We sell a perforated-strip construction set, and dealers ask for a motorised jet as its next lead subject.
Children of 8 and over will bolt it together, run it across the floor, and take it apart again to build other things.

1. It must read as a jet: nose with a probe, swept wings, raised tail and two engines. It rolls on wheels under its own power. Steering and remote control are not wanted.
2. We plan 30,000 sets a year.
3. Parts must fit our range: holes 12.7 mm apart, M3.5 screws with hexagon nuts, and 3.8 mm rods. A screwdriver and a spanner are enough to build it, and metal parts can be reused.
4. Assembled, it stands on a display plate of 330 by 260 mm, with nothing overhanging.
5. Mass is at most 400 g with cells.
6. On a hard, level floor and fresh cells it runs at 0.15 to 0.3 m/s, and strays no more than 150 mm sideways in the first metre.
7. It runs on 3 V from household cells, draws about 0.6 W, and lasts at least 6 hours on one set.
8. A child will hold the wheels while it is switched on. Nothing may overheat.
9. The cells can be reached only with a tool, and the cover's fastener must not come loose from it. Cells put in the wrong way round must not run the toy backwards.
10. It has to pass EN 71-1 and EN IEC 62115.
11. Works cost is at most 9 euros a set, with tooling paid separately.

# The design

**What the brief means in numbers**

I plan for 330 g, a weight of 3.2 N. With a generous rolling resistance of a tenth of the weight, the wheels need 3.2 N × 0.1 × 17.9 mm = 0.006 N m. At 0.6 W and 3 V the current is 0.2 A, so 6 hours take 1.2 Ah. AAA cells hold about 1 Ah; AA cells hold about 2 Ah. I take two AA cells.

**Three wheels under a narrow fuselage**

Four wheels on a bolted frame would rock on any twist that the child builds in. Three always touch, so one nose wheel runs ahead of two driven wheels, 90 mm apart lengthwise.

Each fuselage side is a loop of four strips standing on edge. At a hole, a 12 by 0.8 mm strip has a section modulus of 18.4 mm³ on edge and 0.83 mm³ lying flat, so edgewise it is 22 times stronger. Twelve strips in three lengths (7, 9 and 11 holes, four of each) make both the fuselage and the wings, which keeps the number of dies down. They weigh 91 g. Sheet of 1.5 mm would add 80 g and break the 400 g limit. Holes of 4.2 mm pass both screws and rods, and a width of 12 mm lets strips lie side by side on the 12.7 mm grid.

**Wings that lie flat**

Each wing is a triangle of an 11-hole strip, a 9-hole strip and a root of four pitches. The span is 2 × (13.8 + 127 sin 49.5° + 6) = 233 mm. Strips of 13 and 11 holes would give 278 mm, too wide for the plate. The rear root sits one sheet higher than the front, so the strips cross at the tip without bending. Slotted angle brackets allow that step, and a washer levels the wing plate over the lower strip.

**A spine that bends and recovers**

The red back follows the jet's humps. Formed 0.8 mm steel would fit only this jet: at the tightest radius of 27 mm its surface strains 0.4/27 = 1.5% and stays bent. Two 0.3 mm spring steel strips strain 0.15/27 = 0.56%, about 1,150 MPa. Hardened strip can spring flat from that, but a hole in each tight bend raises it, so the grade has to be worked out. Both are the same flat blank, so one die serves.

**Where the cells go**

Between its long strips the fuselage is 13.8 mm wide, and a cell is 14.3 mm thick, so the cells need their own box. In line behind the tail, a 71 mm box would bring the length to about 349 mm, too long for the plate. Hung under the tail it gives 292 mm. A 15 mm spacer at the rear screw drops the box 1.8 mm clear of the tail strips.

**Gearing for a slow roll**

A 130-size motor turns at 6,000 rpm. With 48 to 1 the axle turns at 125 rpm, and 35.8 mm wheels give 0.23 m/s free, about 0.22 m/s under load. Stalled torque is 2.6 mN m × 48 × 0.65 = 0.08 N m, with the efficiency estimated. That is 4.5 N at the floor, more than the whole weight, so the wheels slip before the motor stalls.

A worm with a 48-tooth wheel would put the motor about 15 mm above or below the axle. With half the can added, that reaches past both the strips and the floor, which are each about 18 mm away. Instead the motor lies lengthwise and drives a crown gear (9 to 27), followed by spur pairs of 9 to 36, 15 to 30 and 15 to 30. All three spur pairs have centres 11.25 mm apart, so the gears share two lines: the wheel axle and one 2 mm pin. The last mesh carries 0.08 N m / 7.5 mm = 10.7 N, about 24 MPa at the tooth root. Acetal and PA6 alternate, so each mesh pairs unlike plastics.

**Axles and straight running**

The rear axle turns in plain bores in the ABS case. The output gear slips over the axle's end and grips only on a 4.4 mm knurled collar. The wheels push onto the ends, and three crush ribs in each hub hold them, so a child can pull them off.

The nose rod has 0.4 mm of play in its fork. With legs 41.2 mm apart it can skew 0.56°; the rear axle adds 0.38°. On a 90 mm wheelbase that strays 91 mm in the first metre. A fork just wide enough for the wheel, at 18 mm, would stray about 160 mm.

**The battery box as a safety part**

The door hooks into the switch cap with a tongue and closes with one M2 screw. The screw's waist and a nylon washer keep it in the door, and its thread runs in a brass insert. A rib stands 0.5 mm further out than the plus dome, so the flat end of a reversed cell cannot reach the contact. If only the other cell is reversed, the voltages of two equal cells cancel.

A resettable fuse holds 0.35 A and trips at 0.7 A; a stalled motor on fresh cells takes about 0.8 A. A slide switch breaks the plus lead. Two 1.2 mm leads run from the motor, behind the nose wheel and over the gear case to the box, with a knot behind the notch at each end.

**Processes at 30,000 sets**

With 360,000 strips a year and 9 euros for a whole set, blanking from coil beats laser cutting. Brackets come from progressive dies with 0.6 mm inside bends. Rod and axle are cold headed from wire, then nickel plated. Case, box, hubs, gears, tyres and probe are injection moulded, which asks for draft and cored-out thick places. Contacts are stamped spring steel and brass. Motor, switch, fuse, capacitor, gear pin and fasteners are bought.

**Building and service**

The factory delivers the gearmotor closed and wired to the battery box, whose door is still off. The child builds the spine with its brackets, the sides, nose and tail, then hangs the wings, fork and motor bracket. Battery box, cells and door follow, then the gearmotor on two 25 mm screws, and the wheels last. New cells need one screw undone.

**Check against the brief**

1. Jet with powered wheels: met, with probe, swept wings, raised tail, two engines and a driven rear axle.
2. Volume: the dies and moulds suit 30,000 a year.
3. Fit with the range and reuse: met for the strips, most brackets, wheels and battery box. Missed for the gearmotor: its two holes are 16 mm apart, so it always needs its own bracket. They must move to 12.7 mm apart; whether the gears leave room has to be worked out. The tail bracket's spare holes are 2 × 12.7 = 25.4 mm apart, so a strip fits across them; at 30.8 mm they would miss the grid by 5.4 mm. The door's M2 screw needs a smaller screwdriver than the M3.5 screws, so the set needs one with a reversible blade, which isn't in the parts list yet.
4. Plate: met, 292 by 233 mm on 330 by 260 mm.
5. Mass: met by estimate at 330 g; to be weighed.
6. Speed: met by calculation, about 0.22 m/s (0.15 to 0.3 asked) with the present fuse; to be worked out again with the smaller one (point 8). Straying: missed at worst, against 150 mm. Bearing play alone gives 91 mm, and the way the child lines up the fork and the motor bracket adds to it: the fork can turn 0.7/27.6 = 1.45° on its screws, another 141 mm, and the bracket hangs on one screw. Both need stops that set them square, to be worked out and then tested.
7. Running time: 2 Ah / 0.2 A = 10 hours, to be tested together with the power.
8. Held wheels: missed on used cells. Below about 2.6 V the stalled current no longer trips the fuse, and the motor keeps warming. A smaller fuse must carry 0.2 A but stop a held motor from overheating on used cells too. Its higher resistance costs speed, so its size has to be worked out.
9. Cell access: met, by a screw whose 3.8 mm washer can't pass the door's 2.3 mm hole. Reversed cells: met for two equal cells, missed for unequal ones. A fresh cell reversed against a nearly flat one could still make the toy creep backwards. The cell without a rib must get a fixed plus contact behind one, and its spring must move to the minus end; the shape of both contacts, and the spring's room beside the door screw, have to be worked out.
10. Standards: to be tested. The probe stands out 49.5 mm, and a steel rod there could injure an eye, so it is moulded from soft TPE, at the cost of a mould. With a modulus of about 10 MPa, estimated, it bends away under π² × 10 × 10.2 / (4 × 49.5²) = 0.1 N. A soft rod would buckle on its way into tight collets. Instead the child pulls the probe through the nose bracket's hole from behind, until its foot meets the bracket and a bead snaps out in front.
11. Cost: not costed; it has to be worked out against the 9 euros before release. Shared strips, one spine die, plain bearings and no circuit board serve it.

Weak spots, open wherever I name a change or a test:

- The motor bracket hangs on one flat link strip. The rear axle stands 14 mm behind the bracket's bearing edge, so each newton there puts about 13 MPa into the link. Some 15 N on the rear wheels would bend it. It must get flanges or thicker sheet.
- Lifting the jet by one wing tip puts about 2.1 N × 89 mm / 0.83 mm³ = 225 MPa into the rear wing strip, around its yield. It should be lifted by the fuselage, but a child won't always do so: that strip must be doubled near its root.
- The cells sit 54 mm behind the rear axle. I expect the balance point to lie ahead of the axle, but this must be tested.
- Screw friction holds the shape of the side loops. Each needs a diagonal strip.
- Only the hubs' grip sets the rear track, and the nose wheel can wander 3.5 mm to either side.
- The motor bracket clears the floor by 3.3 mm, so thick carpet is out.

The model that follows doesn't have these changes yet: the spine's steel grade, the gearmotor's holes on the grid, the reversible screwdriver, the smaller fuse, the fixed plus contact for the second cell, the stops for fork and motor bracket, the stiffer link, the doubled wing strips and the diagonals. I won't release it until all are in.

design.py (build123d, millimetres) builds the pieces and their assembly, and ends with product, the parts list, where each made piece names the folder of its shop programs. Its other words: bodies: what moves as one, the first standing still; joins: how the copies of a body hold; joints: a tree, each at 0 in the pose drawn; holds_by: the pair that keeps a setting, or hand, or load; flexible: thin and springy; couples: gears, screws, belts and cables; rolls: how it runs on the floor; cables: drawn only; order: each copy with the way it comes from, and how far; show: about six seconds of the product at work; along: threaded on before the wire is fixed; yearly: how many are made in a year; spec: the ratings, loads, sizes and flows of such a product; drives: what moves each axis. Part 1 of 2:

FILE: design.py
"""Motorised jet model from a perforated-strip construction set. The nose points to -x."""

from math import acos, atan2, cos, degrees, pi, radians, sin, sqrt, tan

from build123d import *


# Strips and brackets
PITCH = 12.7
WIDTH = 12
HOLE = 4.2
SHEET = 0.8
BEND_R = 0.6
END_R = WIDTH / 2
HOLE_SET = 7.2  # from a bracket's outer face to the first hole of its leg
DOUBLE_WIDTH = 13.8
FRAME_Y = DOUBLE_WIDTH / 2  # inner face of the upper and lower strips
NOSE_WIDTH = DOUBLE_WIDTH + 2 * SHEET
EAR_DROP = END_R + BEND_R + SHEET  # underside of a foot that passes below a strip
EAR_Y = PITCH  # the ears' spare holes lie on the grid
ANGLE_FOOT = 7.7
ANGLE_SLOT = (7, END_R + 3 * SHEET)
ROOT_Y = FRAME_Y - SHEET + ANGLE_FOOT
FORK_WIDTH = 42
LINK_L = 1.5 * PITCH  # from the rear wing roots back to the motor bracket
STRIP_SLOT = (LINK_L / 2, ROOT_Y)  # ends of a slotted strip's slots, from its middle hole

# Side frame
NOSE_ANGLE = 20
TAIL_ANGLE = 27.3
FRONT_SEAT_ANGLE = 21
HUMP_SEAT_ANGLE = 19
FRONT_ROOT_X = 3 * PITCH
REAR_ROOT_X = 7 * PITCH
TAIL_X = 10 * PITCH

# Spine: two equal flat strips of spring steel, drawn as the screws flex them; each run is (length, degrees that it turns upward)
# The tightest curve is R27, a strain of 0.55%, so the strips spring back flat
SPINE_SHEET = 0.3
SPINE_HOLES = 9
FRONT_SPINE = [(12, 0), (38.8, HUMP_SEAT_ANGLE - FRONT_SEAT_ANGLE), (12, 0), (12.6, -26.4), (38.2, 0)]
REAR_SPINE = [(50, 0), (16.5, 34.7), (6, 0), (7, 9.4), (5.2, 0), (7, -9.4), (21.9, 0)]
HOLE_PLAY, SPLICE_PLAY = 0.3, 0.26  # how far a spine strip sits off the middle of its screws

# Wings
FRONT_WING_HOLES = 11
REAR_WING_HOLES = 9
PLATE_SHEET = 0.8
PLATE_END_R = 6.2
PLATE_SLOTS = {2: 3.2, 3: 6.6, 4: 10}  # pitches from the wing tip: half the slot's length
PLATE_SLOT_BOW = 0.07
WING_SCREW_ROW = 4

# Fasteners
SCREW_D, SCREW_PITCH = 3.5, 0.6
HEAD_D, HEAD_H = 5.8, 2.2
NUT_AF, NUT_H = 6, 2.8
SCREW_LENGTHS = {"Screw": 6, "Engine screw": 8, "Collet screw": 10, "Front box screw": 18, "Rear box screw": 20, "Motor screw": 25}
WASHER_D, WASHER_BORE = 9, 4.3  # packs a wing plate level over the lower wing strip
TAPPING_D, TAPPING_L = 2, 8
TAPPING_HEAD_D, TAPPING_HEAD_H = 3.8, 1.66
PILOT_D, PILOT_DEPTH = 1.7, 6.5
CLEAR_D = 2.3
SINK_D = 4.1
DOOR_SCREW_D, DOOR_SCREW_PITCH, DOOR_SCREW_L = 2, 0.4, 8
DOOR_THREAD_L, WAIST_D = 3, 1.4
RETAINER_D, RETAINER_BORE, RETAINER_H = 3.8, 1.35, 0.5  # its three tongues wind over the thread and grip the waist; the thread's end stops it
INSERT_D, INSERT_L = 3, 4

# Rods, collets and dummy engines
ROD_D, ROD_L, ROD_CHAMFER = 3.8, 76, 0.4
WHEEL_SEAT_D = 3.75  # the rear axle's ends; their knurls rise to the rod's diameter, so they pass every bearing
GEAR_SEAT_D, GEAR_PRESS = 4.4, 0.08  # the output gear slips over the axle's end, and is tight only on this knurled collar
SHOULDER_D, SHOULDER_L = 5.6, 0.7
PROBE_OUT = 49.5
PROBE_FOOT = (8, 2)  # diameter and thickness, behind the nose bracket
PROBE_BEAD = (4.8, 3)  # diameter and length; it snaps through the bracket's hole
PROBE_SQUEEZE = 0.2  # of the soft neck in that hole
PROBE_TIP_R = 1.5
COLLET_D, COLLET_L = 10, 6
STEM_D, STEM_L, STEM_FLAT = 7.6, 6.8, 3.3
COLLET_GRIP = 3  # circle inside the three-cornered bore
COLLET_RECESS = (7.1, 3)  # diameter and depth; it cores the collar, and covers the nut of an engine's screw
STEM_SQUEEZE = 0.3  # of the soft stem in an engine pinion
ENGINE_TEETH, ENGINE_MODULE, ENGINE_L = 16, 0.8, 7

# Wheels
WHEEL_R, WHEEL_WIDTH = 17.9, 15
RIM_BORE_R, RIM_SEAT_R, FLANGE_R, FLANGE_L = 12.3, 13.6, 14.2, 1.2
BOSS_R, BOSS_Z = 3.3, (-4, 2.9)
HUB_BORE = 3.9
LANDS, LAND_D, LAND_WIDTH, LAND_END = 3, 3.6, 0.5, -1  # only these crush ribs in the bore grip a rod, so a wheel goes on and off at 30 to 40 N
SPOKES, SPOKE_WIDTH, SPOKE_BACK_Z = 5, 2.8, -1.5
CORING_R, CORING_D, CORING_DEPTH = 11.1, 2, 4.4  # behind each spoke's outer end
GROOVE_R, GROOVE_WIDTH, GROOVE_DEPTH = 4.6, 1.1, 1.2  # along the back of each spoke
TREADS, TREAD_WIDTH, TREAD_DEPTH, TREAD_RIB = 20, 2.9, 1.2, 4
TYRE_WIDTH, TYRE_SHOULDER = 14.6, 1.4
TYRE_STRETCH = 0.3  # on the radius; the tyre is drawn unstretched, and grows 0.2 on its rim
TRACK = 55

# Gearmotor: x along it from the axle, z across the model
CASE_TILT = 4.5  # the model's weight turns the case nose down, through the play of its two screws
DRAFT = 1
RIB_DRAFT = 0.6
CASE_WALL = 1.3
CASE_FRONT, CASE_HALF, CASE_END_R = -55.3, 11.5, 12.7
CASE_STEP = (-16, -12.5)
CASE_SIDE, CASE_SEAM = 10, 5.5
CASE_INNER = CASE_SIDE - CASE_WALL
FRONT_CASE_SCREWS = [(-52.2, y) for y in (-8.2, 8.2)]
REAR_CASE_SCREWS = [(-7, y) for y in (-9.8, 9.8)]  # between the gear pin and the axle
CASE_SCREWS = FRONT_CASE_SCREWS + REAR_CASE_SCREWS
LID_FLOOR = 2.8  # under the screws' heads, which lie flush
MOUNT_X, MOUNT_Y = -20.3, 8
MOUNT_DROP = 19.4  # from the motor bracket's top to the middle of its two holes
LEG_GAP = 0.1
LEAD_D = 1.2
LEAD_PINCH = 1  # depth of the notches that grip the leads

# Inside the gearmotor
MOTOR_FRONT, MOTOR_Z = -24.6, -1.1
CAN_D, CAN_FLATS, CAN_L = 20, 15, 25
CAN_NOSE_D, CAN_NOSE_L, CAN_TAIL_D, CAN_TAIL_L = 6, 1.6, 10, 2
SHAFT_D, SHAFT_L = 2, 9.5
TAG_Y, TAG_Z, TAG_L = 2.4, 5.9, 3.4
BEARING_L, LID_BOSS_L = 2.9, 2.4
CASE_BOSS_R, LID_SCREW_BOSS_R = 2.1, 3
MODULE, PRESSURE_ANGLE, BACKLASH = 0.5, 20, 0.06
MOTOR_TEETH, CROWN_TEETH = 9, 27
FIRST_PAIR, SLOW_PAIR = (9, 36), (15, 30)
FIRST_SHIFT, SLOW_SHIFT = 0.35, 0.15
PIN_X = -MODULE * sum(SLOW_PAIR) / 2
FIRST_ADDENDUM = 0.9
PIN_D, PIN_L = 2, 20
PIN_FLOOR, PIN_ROOM, PIN_PLAY = -9.1, PIN_L + 0.6, 0.05  # ISO 2338 allows 0.5 either way on the length
PLAY = 0.15
MOTOR_PINION_X, MOTOR_PINION_L, MOTOR_PINION_BORE = -20.6, 4.5, 1.95
CROWN_Z = (-5.4, -4.1, -3.1, 2.1)  # back, tooth root, tooth tip, end of the pinion
CROWN_TOOTH = [(6.8, 1.2, 0.46), (7.7, 1.6, 0.32)]  # radius, width at the root and at the tip
SECOND_Z = (-2.4, 0.4, 5)  # wheel, pinion, end
THIRD_Z = (2.2, 4.5, 8.1)
OUTPUT_Z = (5.1, 8.1)
OUTPUT_HUB_R, OUTPUT_HUB_END = 3.8, CASE_INNER - 0.1
GEAR_SEAT_Z = (OUTPUT_Z[0] + SHOULDER_L, OUTPUT_HUB_END - 0.2)

# Battery box: x along it from the front, z up from the seam
BOX_L, BOX_HALF, BOX_R, BOX_WALL = 71.3, 17.2, 9.2, 1.3
BOX_INNER = BOX_R - BOX_WALL
CAP_L, GROOVE_X = 14.2, 12.8
BOX_SCREW_X = (2 * PITCH, 4 * PITCH)
SPACER_L, SPACER_D = 15, 8
STAND_L, STAND_D = 13, 6.2  # the post under the front screw
SPIGOT_L, SPIGOT_D, SPIGOT_PRESS = 2, 5.8, 0.08  # the red spacer plugs on here
BOX_HOLE = 3.8

# Inside the battery box
PARTITION = (8.5, 10.4)
CELL_D, CELL_L, CELL_X, CELL_Y = 14.3, 50.3, 14, 8.5  # IEC LR6
CRADLE_X, RIB = (19, 58), 1.1
CAP_SCREWS = [(4.2, y) for y in (-9.8, 9.8)]
DOOR_SCREW_X, DOOR_BOSS_R = 68.1, 2.7
DOOR_FLOOR = DOOR_SCREW_L - DOOR_THREAD_L
DOOR_SHELF = 1.1  # between the screw's head and its retaining washer, which leaves the screw room to back right out
SCREW_FLOOR = 2.3
DOOR_FRONT = CAP_L + 0.1
TONGUE_L, TONGUE_WIDTH, TONGUE_TOP = 2, 7, 1.3 - BOX_INNER
LEAF_SHEET, LEAF_R, LEAF_Y = 0.2, 0.8, 8
LEAF_BACK_WIDTH, LEAF_ARM_WIDTH, LEAF_TOP = 9, 7, 6
# The arm presses with 2 N on a cell of 49.2; its tip meets the back at 50.8, before it can take a set
LEAF = [(11.9, 0), (0, 90), (0.3, 0), (0, 80), (8, 0), (0, 100), (2, 0)]
LEAF_PRELOAD = 16  # degrees that the arm stands further open without a cell
LEAF_TIP_WIDTH = 3  # enters a minus terminal of IEC 60086-2 that is 7 across and recessed 0.5
LEAF_TAPER = (6, 3)  # where the arm starts and ends narrowing, back from its crest
DOME_D, DOME_H = 3, 0.7  # reaches a minus terminal that is recessed 0.5
BRIDGE_X, BRIDGE_SHEET, BRIDGE_PAD = CELL_X + CELL_L + DOME_H, 0.3, 7
RAMP_START, RAMP_R, RAMP_L, RAMP_ANGLE = 3.2, 0.5, 2.2, 30  # each pad's lead-in for the cell
KEY_L, KEY_Z = DOME_H + 0.5, 3.3  # the rib that keeps a reversed cell off the plus dome
MARK_Y, MARK_H = 6.2, 0.3
POST_HALF, POST_SLOT = 0.9, 4
BARB, BARB_L = 0.2, 1.2
NUT_SEAT, NUT_COLLAR, NUT_POCKET = 0.3, 1.6, NUT_AF + 0.1
NUT_RIBS, NUT_RIB_D, NUT_RIB_WIDTH, NUT_LEAD_IN = 3, 5.7, 0.6, 0.5  # crush ribs that grip a DIN 934 nut, 5.82 to 6 across flats
SWITCH_X, SWITCH_BODY, SWITCH_TRAVEL = 5, (6.7, 12.7, 6.4), 2.2
SWITCH_PIN_PITCH, SWITCH_PIN_L, KNOB, KNOB_L = 4.7, 4, 3.9, 4.5
FUSE_BODY, FUSE_X, FUSE_LEG = (5.5, 7.4, 3), 4.4, 0.5
CONTACT_LEAD_Y, OUTLET_Y = 5.8, 13.4

ON_BASE = (Align.CENTER, Align.CENTER, Align.MIN)
FROM_TOP = (Align.CENTER, Align.CENTER, Align.MAX)
SIDES = (-1, 1)


# ---------------------------------------------------------------- shared features


def between(x0, x1, y0, y1, mode=Mode.ADD):
    """A rectangle by its sides, in the open sketch."""
    return Polygon((x0, y0), (x1, y0), (x1, y1), (x0, y1), align=None, mode=mode)


def walk(runs, start=(0, 0), heading=0, upto=None):
    """Point and heading reached along a path of straights and arcs, at its end or after upto."""
    x, y = start
    left = sum(length for length, _ in runs) if upto is None else upto
    for length, turn in runs:
        step = max(min(length, left), 0)
        swing = turn * step / length
        chord = 2 * step / radians(swing) * sin(radians(swing) / 2) if swing else step
        x, y = x + chord * cos(radians(heading + swing / 2)), y + chord * sin(radians(heading + swing / 2))
        heading, left = heading + swing, left - step
    return (x, y), heading


def ribbon(runs, thickness, start=(0, 0), heading=0):
    """Side view of a bent strip whose middle follows the runs."""

    def edge(s, side):
        (x, y), h = walk(runs, start, heading, s)
        return x - side * thickness / 2 * sin(radians(h)), y + side * thickness / 2 * cos(radians(h))

    with BuildSketch() as section:
        with BuildLine():
            s = 0
            for length, turn in runs:
                for side in SIDES:
                    if turn:
                        ThreePointArc(edge(s, side), edge(s + length / 2, side), edge(s + length, side))
                    else:
                        Line(edge(s, side), edge(s + length, side))
                s += length
            Line(edge(0, -1), edge(0, 1))
            Line(edge(s, -1), edge(s, 1))
        make_face()
    return section.sketch


def channel(width, depth, length=WIDTH):
    """A U of sheet: its web lies on z = 0, and its legs rise at both ends of y."""
    with BuildPart() as part:
        with BuildSketch(Plane.YZ) as section:
            with Locations((0, depth)):
                RectangleRounded(width, 2 * depth, BEND_R + SHEET)
                RectangleRounded(width - 2 * SHEET, 2 * (depth - SHEET), BEND_R, mode=Mode.SUBTRACT)
            Rectangle(2 * width, 2 * depth, mode=Mode.INTERSECT)
        extrude(amount=length / 2, both=True)
    return part.part


def u_bracket(width, leg_holes):
    """A U with round-ended legs and a hole in the middle of its web."""
    with BuildPart() as part:
        add(channel(width, leg_holes[-1] + WIDTH))
        with BuildSketch(Plane.XZ):
            SlotCenterPoint((0, 0), (0, leg_holes[-1]), WIDTH)
            with Locations([(0, z) for z in leg_holes]):
                Circle(HOLE / 2, mode=Mode.SUBTRACT)
        extrude(amount=width, both=True, mode=Mode.INTERSECT)
        Cylinder(HOLE / 2, 2 * SHEET, mode=Mode.SUBTRACT)
    return part.part


def teeth_outline(teeth, shift=0.0, turn=0.0, module=MODULE, addendum=1, backlash=BACKLASH):
    """An involute wheel with a tooth at the angle turn."""
    angle, pitch_r = radians(PRESSURE_ANGLE), module * teeth / 2
    base, tip, root = pitch_r * cos(angle), pitch_r + module * (addendum + shift), pitch_r - module * (1.25 - shift)
    low = max(base, root)

    def flank(k, r, side):
        roll = acos(min(base / r, 1))
        half = (pi / 2 + 2 * shift * tan(angle) - backlash / module) / teeth + tan(angle) - angle - tan(roll) + roll
        a = radians(turn) + 2 * pi * k / teeth + side * half
        return r * cos(a), r * sin(a)

    edges = []
    for k in range(teeth):
        for side in SIDES:
            edges.append(Edge.make_three_point_arc(flank(k, low, side), flank(k, (low + tip) / 2, side), flank(k, tip, side)))
            if low > root:
                edges.append(Edge.make_line(flank(k, root, side), flank(k, low, side)))
        edges += [Edge.make_line(flank(k, tip, -1), flank(k, tip, 1)), Edge.make_line(flank(k, root, 1), flank(k + 1, root, -1))]
    with BuildSketch() as wheel:
        make_face(edges)
    return wheel.sketch


def gap_forward(teeth):
    """The turn that puts a tooth gap toward -x."""
    return 180 + 180 / teeth


# ---------------------------------------------------------------- stamped pieces


def make_strip(holes):
    with BuildPart() as part:
        with BuildSketch():
            with Locations(((holes - 1) * PITCH / 2, 0)):
                SlotCenterToCenter((holes - 1) * PITCH, WIDTH)
                with GridLocations(PITCH, 0, holes, 1):
                    Circle(HOLE / 2, mode=Mode.SUBTRACT)
        extrude(amount=SHEET)
    return part.part


def make_strip_7():
    return make_strip(7)


def make_strip_9():
    return make_strip(9)


def make_strip_11():
    return make_strip(11)


def make_slotted_strip():
    """One is the cross member under the rear wing roots, the other links it to the motor bracket."""
    with BuildPart() as part:
        with BuildSketch():
            SlotCenterToCenter(2 * STRIP_SLOT[1], WIDTH)
            Circle(HOLE / 2, mode=Mode.SUBTRACT)
            with GridLocations(sum(STRIP_SLOT), 0, 2, 1):
                SlotCenterToCenter(STRIP_SLOT[1] - STRIP_SLOT[0], HOLE, mode=Mode.SUBTRACT)
        extrude(amount=SHEET)
    return part.part


def spine_hole(runs, number):
    """Where a hole of a spine strip lies, on its underside; z points out of the strip's top."""
    (x, z), heading = walk(runs, (-END_R, SPINE_SHEET / 2), 0, END_R + (number - 1) * PITCH)
    return Pos(x, 0, z) * Rot(0, -heading, 0) * Pos(0, 0, -SPINE_SHEET / 2)


def spine_strip(runs):
    """A flat spring strip, flexed as it lies on the model; its first hole is the origin."""
    with BuildPart() as part:
        with BuildSketch(Plane.XZ):
            add(ribbon(runs, SPINE_SHEET, (-END_R, SPINE_SHEET / 2)))
        extrude(amount=WIDTH / 2, both=True)
        for number, way in ((1, -1), (SPINE_HOLES, 1)):
            with BuildSketch(Plane(spine_hole(runs, number))):
                with Locations((way * END_R, 0)):
                    Rectangle(WIDTH, 2 * WIDTH)
                Circle(END_R, mode=Mode.SUBTRACT)
            extrude(amount=2, both=True, mode=Mode.SUBTRACT)
        with Locations([spine_hole(runs, k + 1) for k in range(SPINE_HOLES)]):
            Cylinder(HOLE / 2, 3, mode=Mode.SUBTRACT)
    return part.part


def make_front_spine():
    return spine_strip(FRONT_SPINE)


def make_rear_spine():
    return spine_strip(REAR_SPINE)


def plate_holes():
    return [(PITCH, 0), *((5 * PITCH, k * PITCH) for k in (-1, 0, 1))]


def plate_slots():
    """End, middle and end of each curved slot; the wing tip's screw is the origin."""
    slots = []
    for row, half in PLATE_SLOTS.items():
        x = sqrt((row * PITCH) ** 2 - half**2)
        slots.append([(x, -half), (x + PLATE_SLOT_BOW * half, 0), (x, half)])
    return slots


def make_wing_plate():
    tip, left, _, right = plate_holes()
    with BuildPart() as part:
        with BuildSketch():
            Polygon(tip, left, right, align=None)
            offset(amount=PLATE_END_R)
            with Locations(plate_holes()):
                Circle(HOLE / 2, mode=Mode.SUBTRACT)
            for points in plate_slots():
                SlotArc(Edge.make_three_point_arc(*points), HOLE, mode=Mode.SUBTRACT)
        extrude(amount=PLATE_SHEET)
    return part.part


def make_double_bracket():
    return u_bracket(DOUBLE_WIDTH, [HOLE_SET])


def make_nose_bracket():
    return u_bracket(NOSE_WIDTH, [HOLE_SET, HOLE_SET + PITCH])


def make_nose_fork():
    with BuildPart() as part:
        add(u_bracket(FORK_WIDTH, [HOLE_SET, HOLE_SET + PITCH]))
        with BuildSketch():
            with Locations([(0, side * (PITCH + ROOT_Y) / 2) for side in SIDES]):
                SlotCenterToCenter(ROOT_Y - PITCH, HOLE, rotation=90)
        extrude(amount=SHEET, mode=Mode.SUBTRACT)
    return part.part


def make_tail_bracket():
    """A hat: web on z = 0, two legs, and an ear outward from each."""
    bend, depth = pi / 2 * (BEND_R + SHEET / 2), HOLE_SET + EAR_DROP
    corner = BEND_R + SHEET
    ear, leg = EAR_Y + END_R - NOSE_WIDTH / 2 - BEND_R, depth - 2 * corner
    half = [(ear, 0), (bend, -90), (leg, 0), (bend, 90)]
    runs = [*half, (NOSE_WIDTH - 2 * corner, 0), *half[::-1]]
    with BuildPart() as part:
        with BuildSketch(Plane.YZ):
            add(ribbon(runs, SHEET, (-EAR_Y - END_R, depth - SHEET / 2)))
        extrude(amount=WIDTH / 2, both=True)
        with BuildSketch():
            SlotCenterToCenter(2 * EAR_Y, WIDTH, rotation=90)
            with GridLocations(0, EAR_Y, 1, 3):
                Circle(HOLE / 2, mode=Mode.SUBTRACT)
        extrude(amount=depth, mode=Mode.INTERSECT)
        with Locations(Plane.XZ * Pos(0, HOLE_SET)):
            Cylinder(HOLE / 2, NOSE_WIDTH, mode=Mode.SUBTRACT)
    return part.part


def make_angle_bracket():
    """The foot lies on z = 0 toward +y, and the slotted upright stands on y = 0."""
    corner = BEND_R + SHEET
    runs = [(ANGLE_SLOT[1] + END_R - corner, 0), (pi / 2 * (BEND_R + SHEET / 2), 90), (ANGLE_FOOT + END_R - corner, 0)]
    with BuildPart() as part:
        with BuildSketch(Plane.YZ):
            add(ribbon(runs, SHEET, (SHEET / 2, ANGLE_SLOT[1] + END_R), -90))
        extrude(amount=WIDTH / 2, both=True)
        with BuildSketch():
            SlotCenterPoint((0, 0), (0, ANGLE_FOOT), WIDTH)
            with Locations((0, ANGLE_FOOT)):
                Circle(HOLE / 2, mode=Mode.SUBTRACT)
        extrude(amount=2 * WIDTH, mode=Mode.INTERSECT)
        with BuildSketch(Plane.XZ):
            SlotCenterPoint((0, 0), (0, ANGLE_SLOT[1]), WIDTH)
            SlotCenterPoint((0, sum(ANGLE_SLOT) / 2), (0, ANGLE_SLOT[1]), HOLE, mode=Mode.SUBTRACT)
        extrude(amount=-2 * WIDTH, mode=Mode.INTERSECT)
    return part.part


MOTOR_BRACKET_WIDTH = 2 * (CASE_SIDE + LEG_GAP + SHEET)
MOTOR_LEG_HOLES = [MOUNT_DROP - MOUNT_Y, MOUNT_DROP + MOUNT_Y]


def make_motor_bracket():
    """The set's U that straddles the gearmotor; its web bears under the lower strips."""
    return u_bracket(MOTOR_BRACKET_WIDTH, MOTOR_LEG_HOLES)


def leaf_runs():
    return [(length or radians(turn) * (LEAF_R + LEAF_SHEET / 2), turn) for length, turn in LEAF]


LEAF_BACK_L = LEAF[0][0] - 1


def leaf_back():
    """One edge of the back, from its leading end, with the barb that bites into the slot."""
    half = LEAF_BACK_WIDTH / 2
    return [(0, half), (2, half), (2 + BARB_L, half + BARB), (2 + BARB_L, half), (LEAF_BACK_L, half)]


def leaf_taper():
    """One edge of the arm where it narrows: the length along the strip, and half the width there."""
    crest = sum(length for length, _ in leaf_runs()[:-2])
    return [(crest - back, width / 2) for back, width in zip(LEAF_TAPER, (LEAF_ARM_WIDTH, LEAF_TIP_WIDTH))]


def make_leaf_contact():
    """The back lies on z = 0 along +x; the arm folds back over it and narrows to press on the cell's terminal, and its tip turns down as a stop."""
    taper = [(walk(leaf_runs(), upto=s)[0][0], half) for s, half in leaf_taper()]
    edge = [(2 * LEAF_BACK_L, LEAF_ARM_WIDTH / 2), *taper, (0, LEAF_TIP_WIDTH / 2)]
    with BuildPart() as part:
        with BuildSketch(Plane.XZ):
            add(ribbon(leaf_runs(), LEAF_SHEET, (0, LEAF_SHEET / 2)))
        extrude(amount=LEAF_ARM_WIDTH, both=True)
        with BuildSketch():
            Polygon(*edge, *((x, -y) for x, y in edge[::-1]), align=None)
        extrude(amount=LEAF_BACK_L, both=True, mode=Mode.INTERSECT)
        with BuildSketch():
            Polygon(*((x, -y) for x, y in leaf_back()), *leaf_back()[::-1], align=None)
        extrude(amount=LEAF_SHEET)
    return part.part


def bridge_corners(low):
    """Two pads for the cells' ends, down to low, joined above the door's screw, and a barbed notch that straddles the post: y, z and radius."""
    inner, outer = CELL_Y - BRIDGE_PAD / 2, CELL_Y + BRIDGE_PAD / 2
    notch, barb = POST_HALF + 0.15, POST_SLOT + 1.2
    half = [(inner, 1, 1), (inner, low, 0), (outer, low, 0), (outer, 4, 1), (BOX_HALF - BOX_R, BOX_INNER - 0.2, 1), (notch, BOX_INNER - 0.2, 0.4),
            (notch, barb + BARB_L, 0), (POST_HALF - BARB, barb, 0), (notch, barb, 0), (notch, POST_SLOT, 0.2)]
    return [*half, *((-y, z, r) for y, z, r in half[::-1])]


def make_bridge_contact():
    """The cells stand on domes toward -z; each pad's free edge leans back as a lead-in."""
    corners = bridge_corners(-RAMP_START)
    pads = [(side * CELL_Y, 0) for side in SIDES]
    ramp = [(radians(RAMP_ANGLE) * (RAMP_R + BRIDGE_SHEET / 2), -RAMP_ANGLE), (RAMP_L, 0)]
    with BuildPart() as part:
        with BuildSketch() as blank:
            Polygon(*((y, z) for y, z, _ in corners), align=None)
            for y, z, r in corners:
                if r:
                    fillet(blank.vertices().sort_by_distance((y, z))[0], r)
        extrude(amount=BRIDGE_SHEET)
        for y, _ in pads:
            with BuildSketch(Plane.YZ.offset(y)):
                add(ribbon(ramp, BRIDGE_SHEET, (-RAMP_START, BRIDGE_SHEET / 2), 180))
            extrude(amount=BRIDGE_PAD / 2, both=True)
        for z, mode in ((0, Mode.ADD), (BRIDGE_SHEET, Mode.SUBTRACT)):
            with Locations([(*pad, z) for pad in pads]):
                Cone(DOME_D / 2, DOME_D / 2 + DOME_H, DOME_H, align=FROM_TOP, mode=mode)
    return part.part


# ---------------------------------------------------------------- rods, wheels and small mouldings


def make_rod():
    """The nose wheel's axle."""
    with BuildPart() as part:
        Cylinder(ROD_D / 2, ROD_L)
        chamfer(part.edges().filter_by(GeomType.CIRCLE), ROD_CHAMFER)
    return part.part


def make_probe():
    """Soft, so that it bends away from an eye; the nose bracket's face is z = 0, with the foot behind its web and the bead in front."""
    (foot, foot_l), (bead, bead_l) = PROBE_FOOT, PROBE_BEAD
    shaft, neck = ROD_D / 2, (HOLE + PROBE_SQUEEZE) / 2
    with BuildPart() as part:
        with BuildSketch(Plane.XZ):
            Polygon((0, -SHEET - foot_l), (foot / 2, -SHEET - foot_l), (foot / 2, -SHEET), (neck, -SHEET), (neck, 0),
                    (bead / 2, 0), (shaft, bead_l), (shaft, PROBE_OUT), (0, PROBE_OUT), align=None)
        revolve(axis=Axis.Z)
        fillet(part.edges().filter_by(GeomType.CIRCLE).sort_by(Axis.Z)[-1], PROBE_TIP_R)
    return part.part


WHEEL_KNURL_Z = (TRACK / 2 + BOSS_Z[0] - 1, TRACK / 2 + BOSS_Z[1])


def axle_profile():
    """Radius and height along the rear axle: a wheel seat at each end, and a collar with a shoulder for the output gear."""
    rod, seat, collar, end = ROD_D / 2, WHEEL_SEAT_D / 2, GEAR_SEAT_D / 2, ROD_L / 2
    tip = [(rod, WHEEL_KNURL_Z[0] - 0.2), (seat, WHEEL_KNURL_Z[0]), (seat, end - ROD_CHAMFER), (seat - ROD_CHAMFER, end), (0, end)]
    middle = [(rod, OUTPUT_Z[0]), (SHOULDER_D / 2, OUTPUT_Z[0]), (SHOULDER_D / 2, GEAR_SEAT_Z[0]), (collar, GEAR_SEAT_Z[0]), (collar, GEAR_SEAT_Z[1] - 0.3), (rod, GEAR_SEAT_Z[1])]
    return [*((r, -z) for r, z in tip[::-1]), *middle, *tip]


def make_rear_axle():
    """Straight knurls on the collar and on both wheel seats carry the torque."""
    with BuildPart() as part:
        with BuildSketch(Plane.XZ):
            Polygon(*axle_profile(), align=None)
        revolve(axis=Axis.Z)
    return part.part


def seat_r(z):
    """The rim's drafted seat for the tyre."""
    return RIM_SEAT_R + (z + WHEEL_WIDTH / 2) * tan(radians(RIB_DRAFT))


def make_wheel_hub():
    """The dished face looks to +z."""
    face, slope = WHEEL_WIDTH / 2, tan(radians(DRAFT))
    bore, shoulder, back = HUB_BORE / 2, WHEEL_WIDTH / 2 - FLANGE_L, SPOKE_BACK_Z
    with BuildPart() as part:
        with BuildSketch(Plane.XZ):
            with BuildLine():
                Polyline((BOSS_R, 1.2), (BOSS_R - 0.2, BOSS_Z[1]), (bore + 0.3, BOSS_Z[1]), (bore, BOSS_Z[1] - 0.5), (bore, BOSS_Z[0] + 0.5),
                         (bore + 0.3, BOSS_Z[0]), (BOSS_R - 0.1, BOSS_Z[0]), (BOSS_R, back), (RIM_BORE_R, back), (RIM_BORE_R + (face + back) * slope, -face),
                         (RIM_SEAT_R - 0.2, -face), (seat_r(0.4 - face), 0.4 - face), (seat_r(shoulder), shoulder), (FLANGE_R, shoulder), (FLANGE_R - 0.03, face - 0.6))
                ThreePointArc((FLANGE_R - 0.03, face - 0.6), (13.3, face), (RIM_BORE_R + 0.2, face - 0.6))
                ThreePointArc((RIM_BORE_R + 0.2, face - 0.6), (8.4, 3), (BOSS_R, 1.2))
            make_face()
        revolve(axis=Axis.Z)
        with BuildSketch(Plane.XY.offset(back)) as windows:
            Circle(RIM_BORE_R - 0.4)
            with PolarLocations(0, SPOKES, 180):
                Rectangle(WHEEL_R, SPOKE_WIDTH, align=(Align.MIN, Align.CENTER), mode=Mode.SUBTRACT)
            fillet([v for v in windows.vertices() if Vector(v.X, v.Y).length > 2 * BOSS_R], 2.8)
            fillet([v for v in windows.vertices() if Vector(v.X, v.Y).length < BOSS_R], 1.9)
        extrude(amount=face - back, taper=-2 * DRAFT, mode=Mode.SUBTRACT)
        with BuildSketch(Plane.XY.offset(back)):
            with PolarLocations(CORING_R, SPOKES, 180):
                Circle(CORING_D / 2)
        extrude(amount=CORING_DEPTH, taper=DRAFT, mode=Mode.SUBTRACT)
        with BuildSketch(Plane.XY.offset(back)):
            with PolarLocations(GROOVE_R, SPOKES, 180):
                Rectangle(CORING_R - GROOVE_R, GROOVE_WIDTH, align=(Align.MIN, Align.CENTER))
        extrude(amount=GROOVE_DEPTH, taper=DRAFT, mode=Mode.SUBTRACT)
        with BuildSketch(Plane.XY.offset(LAND_END)):  # the lands
            Circle(bore)
            Circle(LAND_D / 2, mode=Mode.SUBTRACT)
            with PolarLocations(bore, LANDS):
                Rectangle(1, LAND_WIDTH, mode=Mode.INTERSECT)
        extrude(amount=BOSS_Z[0] + 0.5 - LAND_END)
    return part.part


def make_tyre():
    side, shoulder, crown = TYRE_WIDTH / 2, WHEEL_WIDTH / 2 - FLANGE_L, 0.2
    with BuildPart() as part:
        with BuildSketch(Plane.XZ) as section:
            Polygon((seat_r(-side) - TYRE_STRETCH, -side), (WHEEL_R - crown, -side), (WHEEL_R, 0), (WHEEL_R - crown, side), (FLANGE_R + 0.1, side),
                    (FLANGE_R + 0.05, shoulder), (seat_r(shoulder) - TYRE_STRETCH, shoulder), align=None)
            fillet([v for v in section.vertices() if abs(v.X - WHEEL_R + crown) < 0.01], TYRE_SHOULDER)
        revolve(axis=Axis.Z)
        for way in SIDES:
            with BuildSketch(Plane.XY.offset(way * TREAD_RIB / 2)):
                with PolarLocations(WHEEL_R - TREAD_DEPTH, TREADS, way * 90 / TREADS):
                    RectangleRounded(3, TREAD_WIDTH, 0.5, align=(Align.MIN, Align.CENTER))
            extrude(amount=side, dir=(0, 0, way), mode=Mode.SUBTRACT)
    return part.part


def make_collet():
    """Soft, with a three-cornered bore that grips a rod or a screw; the shoulder is z = 0 and the stem points to +z."""
    with BuildPart() as part:
        with BuildSketch():
            Circle(COLLET_D / 2)
        extrude(amount=-COLLET_L, taper=RIB_DRAFT)
        with BuildSketch():
            Circle(STEM_D / 2)
            with PolarLocations(STEM_FLAT, 3, 180):
                Rectangle(STEM_D, STEM_D, align=(Align.MIN, Align.CENTER), mode=Mode.SUBTRACT)
        extrude(amount=STEM_L, taper=DRAFT)
        with BuildSketch() as bore:
            RegularPolygon(COLLET_GRIP / 2, 3, major_radius=False)
            fillet(bore.vertices(), 0.6)
        extrude(amount=2 * STEM_L, both=True, mode=Mode.SUBTRACT)
        with BuildSketch(Plane.XY.offset(COLLET_RECESS[1] - COLLET_L)):
            Circle(COLLET_RECESS[0] / 2)
        extrude(amount=-COLLET_RECESS[1], taper=-RIB_DRAFT, mode=Mode.SUBTRACT)
    return part.part


def make_engine_pinion():
    with BuildPart() as part:
        extrude(teeth_outline(ENGINE_TEETH, module=ENGINE_MODULE, backlash=0.2), amount=ENGINE_L - 0.3)
        Cylinder(COLLET_D / 2 - 0.2, ENGINE_L, align=ON_BASE)
        with BuildSketch():
            Circle((STEM_D - STEM_SQUEEZE) / 2)
        extrude(amount=ENGINE_L, taper=DRAFT, mode=Mode.SUBTRACT)
    return part.part


def make_red_spacer():
    with BuildPart() as part:
        with BuildSketch():
            Circle(SPACER_D / 2)
        extrude(amount=SPACER_L, taper=RIB_DRAFT)
        with BuildSketch(Plane.XY.offset(SPACER_L)):
            Circle(HOLE / 2)
        extrude(amount=-SPACER_L, taper=-RIB_DRAFT, mode=Mode.SUBTRACT)
        Cylinder((SPIGOT_D - SPIGOT_PRESS) / 2, SPIGOT_L + 0.2, align=ON_BASE, mode=Mode.SUBTRACT)  # socket for the box's spigot
    return part.part


# ---------------------------------------------------------------- gearmotor


def case_outline():
    """The case's outline at its seam."""
    with BuildSketch() as outline:
        half = [(CASE_FRONT, -CASE_HALF), (CASE_STEP[0], -CASE_HALF), (CASE_STEP[1], -CASE_END_R), (0, -CASE_END_R)]
        with BuildLine():
            Polyline(*((x, -y) for x, y in half[::-1]), *half)
            ThreePointArc((0, -CASE_END_R), (CASE_END_R, 0), (0, CASE_END_R))
        make_face()
        fillet([v for v in outline.vertices() if v.X < -1], 3.4)
    return outline.sketch


def gear_room(screw_boss):
    """Round the gears, clear of the bosses of the two fixing screws and of the two rear case screws."""
    wall, boss = CASE_END_R - CASE_WALL, 3.2
    front, neck, back = MOTOR_FRONT + CASE_WALL, MOUNT_Y - boss, MOUNT_X + boss
    half = [(front, -neck), (back, -neck), (back, CASE_WALL - CASE_HALF), (CASE_STEP[1] + 0.3, -wall), (0, -wall)]
    with BuildSketch() as room:
        with BuildLine():
            Polyline(*((x, -y) for x, y in half[::-1]), *half)
            ThreePointArc((0, -wall), (wall, 0), (0, wall))
        make_face()
        fillet([v for v in room.vertices() if abs(v.X - back) < 0.01 and abs(abs(v.Y) - neck) < 0.01], 2.8)
        for x, y in REAR_CASE_SCREWS:
            SlotCenterPoint((x, 2 * y), (x, y), 2 * screw_boss, mode=Mode.SUBTRACT)
    return room.sketch


MOTOR_ROOM = (MOTOR_FRONT - CAN_L - 0.25, MOTOR_FRONT + 0.25)
LEAD_ROOM_HALF = 6.2


def make_gear_case():
    depth, room_half = CASE_SEAM + CASE_INNER, CASE_HALF - CASE_WALL
    seam, floor = Plane.XY.offset(CASE_SEAM), Plane.XY.offset(-CASE_INNER)
    with BuildPart() as part:
        with BuildSketch(seam):
            add(case_outline())
        extrude(amount=-CASE_SEAM - CASE_SIDE, taper=DRAFT)
        fillet(part.faces().sort_by(Axis.Z)[0].edges(), 2)
        with BuildSketch(seam):  # rooms for the gears, the motor and its leads
            add(gear_room(CASE_BOSS_R))
            between(*MOTOR_ROOM, -room_half, room_half)
            between(CASE_FRONT + CASE_WALL, MOTOR_ROOM[0] - 1, -LEAD_ROOM_HALF, LEAD_ROOM_HALF)
        extrude(amount=-depth, taper=DRAFT, mode=Mode.SUBTRACT)
        fillet([e for face in part.faces().filter_by_position(Axis.Z, -CASE_INNER - 0.01, -CASE_INNER + 0.01) for e in face.edges()], 0.6)
        for x, d in ((MOTOR_FRONT, CAN_NOSE_D), (MOTOR_ROOM[0], CAN_TAIL_D)):  # cradles for the motor's bosses
            with BuildSketch(Plane.YZ.offset(x)):
                with Locations((0, MOTOR_Z)):
                    Circle(d / 2 + 0.05)
                    Polygon((-d / 2 - 0.05, 0), (d / 2 + 0.05, 0), (d / 2 + 0.25, CASE_SIDE), (-d / 2 - 0.25, CASE_SIDE), align=None)
            extrude(amount=2, both=True, mode=Mode.SUBTRACT)
        with BuildSketch(Plane.XY.offset(MOTOR_Z - TAG_Z - 0.6)):  # way for the motor's tags, which lie at the floor and leave the room behind the notch to the knots
            with Locations((MOTOR_ROOM[0] - 0.5, 0)):
                Rectangle(2, 2 * TAG_Y + 2.2)
        extrude(amount=TAG_Z, taper=-DRAFT, mode=Mode.SUBTRACT)
        for x, r, top in ((0, 3.1, SECOND_Z[0]), (PIN_X, 2.4, CROWN_Z[0])):  # thrust bosses
            with BuildSketch(floor):
                with Locations((x, 0)):
                    Circle(r)
            extrude(amount=CASE_INNER + top - 0.1, taper=DRAFT)
        Cylinder((ROD_D + PLAY) / 2, 3 * CASE_SIDE, mode=Mode.SUBTRACT)
        with BuildSketch(Plane.XY.offset(BEARING_L - CASE_SIDE)):  # relief behind the axle's bearing
            Circle((ROD_D + PLAY) / 2)
        extrude(amount=CASE_SIDE, taper=-RIB_DRAFT, mode=Mode.SUBTRACT)
        with Locations((PIN_X, 0, PIN_FLOOR)):
            Cylinder((PIN_D + PIN_PLAY) / 2, PIN_ROOM, align=ON_BASE, mode=Mode.SUBTRACT)
        with BuildSketch(Plane.XY.offset(-CASE_SIDE)):
            with Locations([(MOUNT_X, side * MOUNT_Y) for side in SIDES]):
                Circle(HOLE / 2)
        extrude(amount=CASE_SEAM + CASE_SIDE, taper=-RIB_DRAFT, mode=Mode.SUBTRACT)
        with BuildSketch(seam):
            with Locations(CASE_SCREWS):
                Circle(PILOT_D / 2)
        extrude(amount=1 - depth, taper=RIB_DRAFT, mode=Mode.SUBTRACT)
        with Locations((CASE_FRONT, 0, CASE_SEAM)):  # the notch that grips the leads
            Box(4, 2 * LEAD_D + 0.4, LEAD_PINCH, align=FROM_TOP, mode=Mode.SUBTRACT)
    return part.part


def make_gear_case_lid():
    seam, roof = Plane.XY.offset(CASE_SEAM), Plane.XY.offset(CASE_INNER)
    room_half, lip, lip_l = CASE_HALF - CASE_WALL, 1.2, 1.2
    with BuildPart() as part:
        with BuildSketch(seam):
            add(case_outline())
        extrude(amount=CASE_SIDE - CASE_SEAM, taper=DRAFT)
        fillet(part.faces().sort_by(Axis.Z)[-1].edges(), 1)
        with BuildSketch(seam):  # lips that set the lid in the case
            Circle(CASE_END_R - CASE_WALL - 0.05)
            Circle(CASE_END_R - CASE_WALL - lip, mode=Mode.SUBTRACT)
            between(-CASE_END_R, 0, -CASE_END_R, CASE_END_R, Mode.SUBTRACT)
            between(MOTOR_ROOM[0] + 0.05, MOTOR_ROOM[1] - 0.05, 0.05 - room_half, room_half - 0.05)
            between(MOTOR_ROOM[0], MOTOR_ROOM[1], lip - room_half, room_half - lip, Mode.SUBTRACT)
        extrude(amount=-lip_l, taper=DRAFT)
        with BuildSketch(seam):  # rooms
            add(gear_room(LID_SCREW_BOSS_R))
            between(0, CASE_END_R, -CASE_END_R, CASE_END_R, Mode.SUBTRACT)
            Circle(CASE_END_R - CASE_WALL - lip)
            between(*MOTOR_ROOM, lip - room_half, room_half - lip)
            between(CASE_FRONT + CASE_WALL, MOTOR_ROOM[0], -LEAD_ROOM_HALF + 0.6, LEAD_ROOM_HALF - 0.6)
        extrude(amount=CASE_INNER - CASE_SEAM, taper=DRAFT, mode=Mode.SUBTRACT)
        with BuildSketch(roof):  # ribs that hold the motor down
            with Locations((MOTOR_FRONT - CAN_L / 2, 0)):
                with GridLocations(CAN_L - 8, 0, 2, 1):
                    Rectangle(1.2, 2 * room_half)
        extrude(amount=MOTOR_Z + CAN_FLATS / 2 + 0.05 - CASE_INNER, taper=DRAFT)
        with BuildSketch(roof):  # thrust boss of the third gear
            with Locations((PIN_X, 0)):
                Circle(2.4)
        extrude(amount=THIRD_Z[2] + 0.1 - CASE_INNER)
        for x, r in ((0, 3.4), (PIN_X, 2.3)):  # bosses that lengthen the axle's bearing and the pin's seat
            with Locations((x, 0, CASE_SIDE)):
                Cone(r, r - 0.2, LID_BOSS_L, align=ON_BASE)
        Cylinder((ROD_D + PLAY) / 2, 3 * CASE_SIDE, mode=Mode.SUBTRACT)
        with Locations((0, 0, CASE_INNER)):  # lead-in for the axle
            Cone((ROD_D + PLAY) / 2 + 0.3, (ROD_D + PLAY) / 2, LID_BOSS_L + CASE_WALL - BEARING_L, align=ON_BASE, mode=Mode.SUBTRACT)
        with Locations((PIN_X, 0, PIN_FLOOR)):
            Cylinder((PIN_D + PIN_PLAY) / 2, PIN_ROOM, align=ON_BASE, mode=Mode.SUBTRACT)
        with Locations((PIN_X, 0, THIRD_Z[2] + 0.1)):  # lead-in for the pin
            Cone(PIN_D / 2 + 0.35, PIN_D / 2, 0.35, align=ON_BASE, mode=Mode.SUBTRACT)
        with BuildSketch(Plane.XY.offset(CASE_SIDE)):
            with Locations([(MOUNT_X, side * MOUNT_Y) for side in SIDES]):
                Circle(HOLE / 2)
        extrude(amount=CASE_SEAM - CASE_SIDE, taper=-RIB_DRAFT, mode=Mode.SUBTRACT)
        with Locations([(x, y, CASE_SIDE) for x, y in CASE_SCREWS]):
            CounterBoreHole(CLEAR_D / 2, SINK_D / 2, CASE_SIDE - CASE_SEAM - LID_FLOOR)
    return part.part


def make_motor_pinion():
    with BuildPart() as part:
        extrude(teeth_outline(MOTOR_TEETH, FIRST_SHIFT, addendum=FIRST_ADDENDUM), amount=MOTOR_PINION_L)
        with Locations((0, 0, MOTOR_PINION_L)):
            Hole(MOTOR_PINION_BORE / 2)
        chamfer(part.faces().sort_by(Axis.Z)[0].inner_wires()[0].edges(), 0.3)
    return part.part


def make_crown_gear():
    back, root, tip, end = CROWN_Z
    with BuildPart() as tooth:
        for r, at_root, at_tip in CROWN_TOOTH:
            with BuildSketch(Plane.YZ.offset(r)):
                Polygon((-at_root / 2, root), (at_root / 2, root), (at_tip / 2, tip), (-at_tip / 2, tip), align=None)
        loft(ruled=True)
    with BuildPart() as part:
        with Locations((0, 0, back)):
            Cylinder(CROWN_TOOTH[1][0] + 0.1, root - back, align=ON_BASE)
        with PolarLocations(0, CROWN_TEETH):
            add(tooth.part)
        with BuildSketch(Plane.XY.offset(root)):
            add(teeth_outline(FIRST_PAIR[0], FIRST_SHIFT, addendum=FIRST_ADDENDUM))
        extrude(amount=end - root)
        Hole((PIN_D + PLAY) / 2)
    return part.part


def compound_gear(levels, wheel, pinion, bore):
    """A wheel and a pinion in one piece; the bore is straight in the wheel and drafted in the pinion."""
    with BuildPart() as part:
        for outline, low, high in ((wheel, *levels[:2]), (pinion, *levels[1:])):
            with BuildSketch(Plane.XY.offset(low)):
                add(outline)
            extrude(amount=high - low)
        Hole((bore + PLAY) / 2)
        with BuildSketch(Plane.XY.offset(levels[1])):
            Circle((bore + PLAY) / 2)
        extrude(amount=levels[2] - levels[1], taper=-RIB_DRAFT, mode=Mode.SUBTRACT)
    return part.part


def make_second_gear():
    wheel = teeth_outline(FIRST_PAIR[1], -FIRST_SHIFT, gap_forward(FIRST_PAIR[1]), addendum=FIRST_ADDENDUM)
    return compound_gear(SECOND_Z, wheel, teeth_outline(SLOW_PAIR[0], SLOW_SHIFT, gap_forward(SLOW_PAIR[0])), ROD_D)


def make_third_gear():
    wheel = teeth_outline(SLOW_PAIR[1], -SLOW_SHIFT)
    return compound_gear(THIRD_Z, wheel, teeth_outline(SLOW_PAIR[0], SLOW_SHIFT), PIN_D)


def make_output_gear():
    with BuildPart() as part:
        with BuildSketch(Plane.XY.offset(OUTPUT_Z[0])):
            add(teeth_outline(SLOW_PAIR[1], -SLOW_SHIFT, gap_forward(SLOW_PAIR[1])))
        extrude(amount=OUTPUT_Z[1] - OUTPUT_Z[0])
        with BuildSketch(Plane.XY.offset(OUTPUT_Z[1])):
            Circle(OUTPUT_HUB_R)
        extrude(amount=OUTPUT_HUB_END - OUTPUT_Z[1])
        with Locations(Plane.XY.offset(OUTPUT_Z[0]).rotated((180, 0, 0))):  # the recess stops on the axle's shoulder
            CounterBoreHole((GEAR_SEAT_D - GEAR_PRESS) / 2, SHOULDER_D / 2 + 0.1, SHOULDER_L)
    return part.part


# ---------------------------------------------------------------- battery box


def trough(x0, x1, radius, way):
    """Half of the box's round-sided body, above the seam (way 1) or below it, with drafted ends."""
    with BuildPart() as part:
        with BuildSketch(Plane.YZ.offset(x0)):
            SlotCenterToCenter(2 * (BOX_HALF - BOX_R), 2 * radius)
        extrude(amount=x1 - x0)
        with BuildSketch():
            between(x0, x1, -2 * BOX_HALF, 2 * BOX_HALF)
        extrude(amount=way * (radius + 1), taper=DRAFT, mode=Mode.INTERSECT)
    return part.part


def rim_edges(part, x):
    """The outer edges of the end near x, without the one in the seam."""
    return [e for e in part.edges() if all(abs(v.X - x) < 0.5 for v in e.vertices()) and abs(e.center().Z) > 0.1]


def cradles(way):
    """Ribs across the box that the cells lie in."""
    with BuildPart() as part:
        with BuildSketch(Plane.XY.offset(way * 4)):
            with Locations([(x, 0) for x in CRADLE_X]):
                Rectangle(RIB, 2 * BOX_HALF)
        extrude(amount=way * (BOX_R - 4), taper=-RIB_DRAFT)
        add(trough(0, BOX_L, BOX_INNER + BOX_WALL / 2, way), mode=Mode.INTERSECT)
        with Locations([Plane.YZ * Pos(side * CELL_Y, 0) for side in SIDES]):
            Cylinder(CELL_D / 2 + 0.15, 2 * BOX_L, mode=Mode.SUBTRACT)
    return part.part


def contact_slot(gap, width, depth):
    """A slot that opens toward the seam, and is gap wide at its floor."""
    mouth = gap + 2 * depth * tan(radians(RIB_DRAFT))
    with BuildPart() as part:
        with BuildSketch(Plane.XZ):
            Polygon((-mouth / 2, 0), (mouth / 2, 0), (gap / 2, depth), (-gap / 2, depth), align=None)
        extrude(amount=width / 2, both=True)
    return part.part


def polarity_mark():
    """A cell's shape between its minus and plus signs, with plus toward +x."""
    with BuildSketch() as mark:
        Rectangle(8, 3.2)
        between(4, 4.8, -0.7, 0.7)
        with GridLocations(16, 0, 2, 1):
            Rectangle(3.2, 0.9)
        with Locations((8, 0)):
            Rectangle(0.9, 3.2)
    return mark.sketch

def make_battery_shell():
    with BuildPart() as inside:  # ribs, rails and bosses
        with BuildSketch():
            for x, y in CAP_SCREWS:
                SlotCenterPoint((0, y), (x, y), 4.4)
            SlotCenterPoint((BOX_L, 0), (DOOR_SCREW_X, 0), 2 * DOOR_BOSS_R)
            for y, x0 in ((-SWITCH_PIN_PITCH / 2, 1), (SWITCH_PIN_PITCH / 2, 7.5)):
                between(x0, PARTITION[0] + 0.5, y - RIB / 2, y + RIB / 2)
            with Locations([(PARTITION[1] + 0.3, side * LEAF_Y + rail * (LEAF_BACK_WIDTH / 2 + 0.2)) for side in SIDES for rail in SIDES]):
                Rectangle(2, 1.8)
            for y in (side * CELL_Y + rib * (BRIDGE_PAD / 2 - 0.6) for side in SIDES for rib in SIDES):
                between(BRIDGE_X + BRIDGE_SHEET + 0.09, BOX_L - BOX_WALL / 2, y - RIB / 2, y + RIB / 2)
            between(BRIDGE_X - 2, BRIDGE_X + BRIDGE_SHEET + 1.4, -POST_HALF, POST_HALF)
        extrude(amount=BOX_R, taper=-RIB_DRAFT)
        with BuildSketch(Plane.XY.offset(KEY_Z)):  # key rib over the plus dome
            between(BRIDGE_X - KEY_L, BRIDGE_X - 0.15, CELL_Y - RIB / 2, CELL_Y + RIB / 2)
        extrude(amount=BOX_R - KEY_Z, taper=-RIB_DRAFT)
        with BuildSketch(Plane.XY.offset(BOX_INNER - NUT_COLLAR)):  # collars that the nuts are pressed into
            with Locations([(x, 0) for x in BOX_SCREW_X]):
                RegularPolygon(NUT_AF / 2 + 1.2, 6, major_radius=False, rotation=90)
        extrude(amount=NUT_COLLAR + 1, taper=-RIB_DRAFT)
        with BuildSketch(Plane.XY.offset(BOX_INNER - MARK_H)):  # which way round each cell goes
            with Locations([Pos(sum(BOX_SCREW_X) / 2, side * MARK_Y) * Rot(0, 0, 90 - 90 * side) for side in SIDES]):
                add(polarity_mark())
        extrude(amount=2 * MARK_H)
        add(trough(0.7, BOX_L - 0.7, BOX_INNER + BOX_WALL / 2, 1), mode=Mode.INTERSECT)
    with BuildPart() as part:
        add(trough(0, BOX_L, BOX_R, 1))
        fillet(rim_edges(part.part, 0) + rim_edges(part.part, BOX_L), 0.7)
        with BuildSketch(Plane.YZ.offset(GROOVE_X)):
            SlotCenterToCenter(2 * (BOX_HALF - BOX_R), 2 * BOX_R + 1)
            SlotCenterToCenter(2 * (BOX_HALF - BOX_R), 2 * BOX_R - 0.6, mode=Mode.SUBTRACT)
        extrude(amount=0.35, both=True, mode=Mode.SUBTRACT)
        add(trough(BOX_WALL, PARTITION[0], BOX_INNER, 1), mode=Mode.SUBTRACT)
        add(trough(PARTITION[1] - 0.15, BOX_L - BOX_WALL, BOX_INNER, 1), mode=Mode.SUBTRACT)
        add(inside.part)
        add(cradles(1))
        with Locations([(PARTITION[1] + LEAF_SHEET / 2, side * LEAF_Y, 0) for side in SIDES]):  # slots for the contacts
            add(contact_slot(LEAF_SHEET + 0.1, LEAF_BACK_WIDTH, LEAF_TOP), mode=Mode.SUBTRACT)
        with Locations((BRIDGE_X + BRIDGE_SHEET / 2, 0, 0)):
            add(contact_slot(BRIDGE_SHEET, 4, POST_SLOT), mode=Mode.SUBTRACT)
        with BuildSketch():  # ways for the leads to the contacts
            with Locations([(sum(PARTITION) / 2, side * CONTACT_LEAD_Y) for side in SIDES]):
                Rectangle(2.4, 2)
        extrude(amount=3.5, taper=DRAFT, mode=Mode.SUBTRACT)
        with Locations((0, OUTLET_Y, 0)):
            Box(4, 2 * LEAD_D + 0.4, LEAD_PINCH, align=ON_BASE, mode=Mode.SUBTRACT)
        with BuildSketch():
            with Locations(CAP_SCREWS):
                Circle(PILOT_D / 2)
        extrude(amount=PILOT_DEPTH, taper=RIB_DRAFT, mode=Mode.SUBTRACT)
        with Locations((DOOR_SCREW_X, 0)):  # seat of the brass insert, cored on toward the roof
            Cylinder(INSERT_D / 2, INSERT_L, align=ON_BASE, mode=Mode.SUBTRACT)
        with BuildSketch(Plane.XY.offset(INSERT_L)):
            with Locations((DOOR_SCREW_X, 0)):
                Circle(INSERT_D / 2 - 0.2)
        extrude(amount=BOX_INNER - INSERT_L, taper=DRAFT, mode=Mode.SUBTRACT)
        with Locations((BOX_SCREW_X[0], 0, BOX_R)):  # post and spigot toward the spine
            Cone(STAND_D / 2 + STAND_L * tan(radians(RIB_DRAFT)), STAND_D / 2, STAND_L, align=ON_BASE)
        with Locations((BOX_SCREW_X[1], 0, BOX_R)):
            Cylinder(SPIGOT_D / 2, SPIGOT_L, align=ON_BASE)
        chamfer(part.edges().filter_by_position(Axis.Z, BOX_R + SPIGOT_L - 0.01, BOX_R + SPIGOT_L + 0.01), 0.3)
        with BuildSketch(Plane.XY.offset(BOX_INNER + NUT_SEAT)):  # pockets for the nuts
            with Locations([(x, 0) for x in BOX_SCREW_X]):
                RegularPolygon(NUT_POCKET / 2, 6, major_radius=False, rotation=90)
                with PolarLocations(NUT_RIB_D / 2, NUT_RIBS):
                    Rectangle(1, NUT_RIB_WIDTH, align=(Align.MIN, Align.CENTER), mode=Mode.SUBTRACT)
        extrude(amount=-NUT_H, mode=Mode.SUBTRACT)
        with Locations([(x, 0, BOX_INNER - NUT_COLLAR) for x in BOX_SCREW_X]):  # lead-in on the crush ribs
            Cone(NUT_AF / 2, NUT_RIB_D / 2 - 0.05, NUT_LEAD_IN, align=ON_BASE, mode=Mode.SUBTRACT)
        for x, top in zip(BOX_SCREW_X, (STAND_L, SPIGOT_L)):
            with BuildSketch(Plane.XY.offset(BOX_R + top)):
                with Locations((x, 0)):
                    Circle(BOX_HOLE / 2)
            extrude(amount=-top - BOX_WALL, taper=-RIB_DRAFT, mode=Mode.SUBTRACT)
    return part.part


def sunk_screw_hole(floor):
    """The room of a screw that goes up through the seam."""
    with BuildPart() as part:
        with BuildSketch(Plane.XY.offset(-floor)):
            Circle(SINK_D / 2)
        extrude(amount=-BOX_R, taper=-RIB_DRAFT)
        with BuildSketch(Plane.XY.offset(-floor)):
            Circle(CLEAR_D / 2)
        extrude(amount=floor, taper=-RIB_DRAFT)
    return part.part


def make_battery_door():
    front = DOOR_FRONT
    with BuildPart() as part:
        add(trough(front, BOX_L, BOX_R, -1))
        fillet(rim_edges(part.part, BOX_L), 0.7)
        add(trough(0, BOX_L - BOX_WALL, BOX_INNER, -1), mode=Mode.SUBTRACT)
        add(cradles(-1))
        with BuildSketch():  # the screw's tube
            with Locations((DOOR_SCREW_X, 0)):
                Circle(3.05)
        extrude(amount=-BOX_INNER - 0.2, taper=-RIB_DRAFT)
        with Locations((DOOR_SCREW_X, 0)):
            add(sunk_screw_hole(DOOR_FLOOR), mode=Mode.SUBTRACT)
        with BuildSketch(Plane.XY.offset(DOOR_SHELF - DOOR_FLOOR)):  # the retaining washer's room
            with Locations((DOOR_SCREW_X, 0)):
                Circle(SINK_D / 2)
        extrude(amount=DOOR_FLOOR - DOOR_SHELF, taper=-RIB_DRAFT, mode=Mode.SUBTRACT)
        with BuildSketch(Plane.XZ):  # the tongue that hooks over the cap's floor
            low, high = 0.1 - BOX_INNER, TONGUE_TOP
            Polygon((front - TONGUE_L, low + 0.3), (front, low), (front + 0.3, low), (front + 0.3, low - 0.3), (front + 3, low - 0.3), (front + 2.5, high), (front - TONGUE_L, high), align=None)
        extrude(amount=TONGUE_WIDTH / 2, both=True)
    return part.part


def make_switch_cap():
    body_x, body_y, body_z = SWITCH_BODY
    with BuildPart() as part:
        add(trough(0, CAP_L, BOX_R, -1))
        fillet(rim_edges(part.part, 0), 0.7)
        add(trough(PARTITION[1] - 0.15, 2 * CAP_L, BOX_INNER, -1), mode=Mode.SUBTRACT)
        with BuildSketch():  # the switch's seat
            with Locations((SWITCH_X, 0)):
                Rectangle(body_x + 0.35, body_y + 0.35)
        extrude(amount=-body_z, taper=DRAFT, mode=Mode.SUBTRACT)
        with Locations((SWITCH_X, 0, -body_z)):
            Box(body_x - 1, body_y - 3, BOX_INNER - body_z, align=FROM_TOP, mode=Mode.SUBTRACT)
            Box(KNOB + 0.5, KNOB + SWITCH_TRAVEL + 0.5, BOX_R, align=FROM_TOP, mode=Mode.SUBTRACT)
        with BuildPart(mode=Mode.SUBTRACT):  # coring beside the screws
            add(trough(BOX_WALL, PARTITION[0], BOX_INNER, -1))
            with BuildSketch():
                Rectangle(2 * CAP_L, 2 * (CAP_SCREWS[1][1] + 3.2))
            extrude(amount=-BOX_R, taper=-DRAFT, mode=Mode.SUBTRACT)
        with Locations(CAP_SCREWS):
            add(sunk_screw_hole(SCREW_FLOOR), mode=Mode.SUBTRACT)
    return part.part


# ---------------------------------------------------------------- bought parts


def pan_head(d, h):
    with BuildPart() as part:
        with BuildSketch(Plane.XZ):
            with BuildLine():
                Polyline((0.28 * d, h), (0, h), (0, 0), (d / 2, 0), (d / 2, 0.42 * h))
                TangentArc((d / 2, 0.42 * h), (0.28 * d, h), tangent=(0, 1))
            make_face()
        revolve(axis=Axis.Z)
        for turn in (0, 90):  # cross recess
            with BuildSketch(Plane.XZ.rotated((0, 0, turn))):
                Polygon((-0.33 * d, 1.1 * h), (-0.08 * d, 0.25 * h), (0.08 * d, 0.25 * h), (0.33 * d, 1.1 * h), align=None)
            extrude(amount=0.07 * d, both=True, mode=Mode.SUBTRACT)
    return part.part


def make_screw(length):
    with BuildPart() as part:
        Cylinder(SCREW_D / 2, length, align=FROM_TOP)
        chamfer(part.edges().sort_by(Axis.Z)[0], 0.35)
        add(pan_head(HEAD_D, HEAD_H))
    return part.part


def make_tapping_screw():
    point = 0.8 * TAPPING_D
    with BuildPart() as part:
        Cylinder(TAPPING_D / 2, TAPPING_L - point, align=FROM_TOP)
        with Locations((0, 0, -TAPPING_L)):
            Cone(0.2, TAPPING_D / 2, point, align=ON_BASE)
        add(pan_head(TAPPING_HEAD_D, TAPPING_HEAD_H))
    return part.part


def make_door_screw():
    """Captive: threaded at its tip only, and waisted up to the head."""
    with BuildPart() as part:
        with Locations((0, 0, -DOOR_SCREW_L)):
            Cylinder(DOOR_SCREW_D / 2, DOOR_THREAD_L, align=ON_BASE)
        chamfer(part.edges().sort_by(Axis.Z)[0], 0.24)
        Cylinder(WAIST_D / 2, DOOR_SCREW_L - DOOR_THREAD_L, align=FROM_TOP)
        add(pan_head(TAPPING_HEAD_D, TAPPING_HEAD_H))
    return part.part
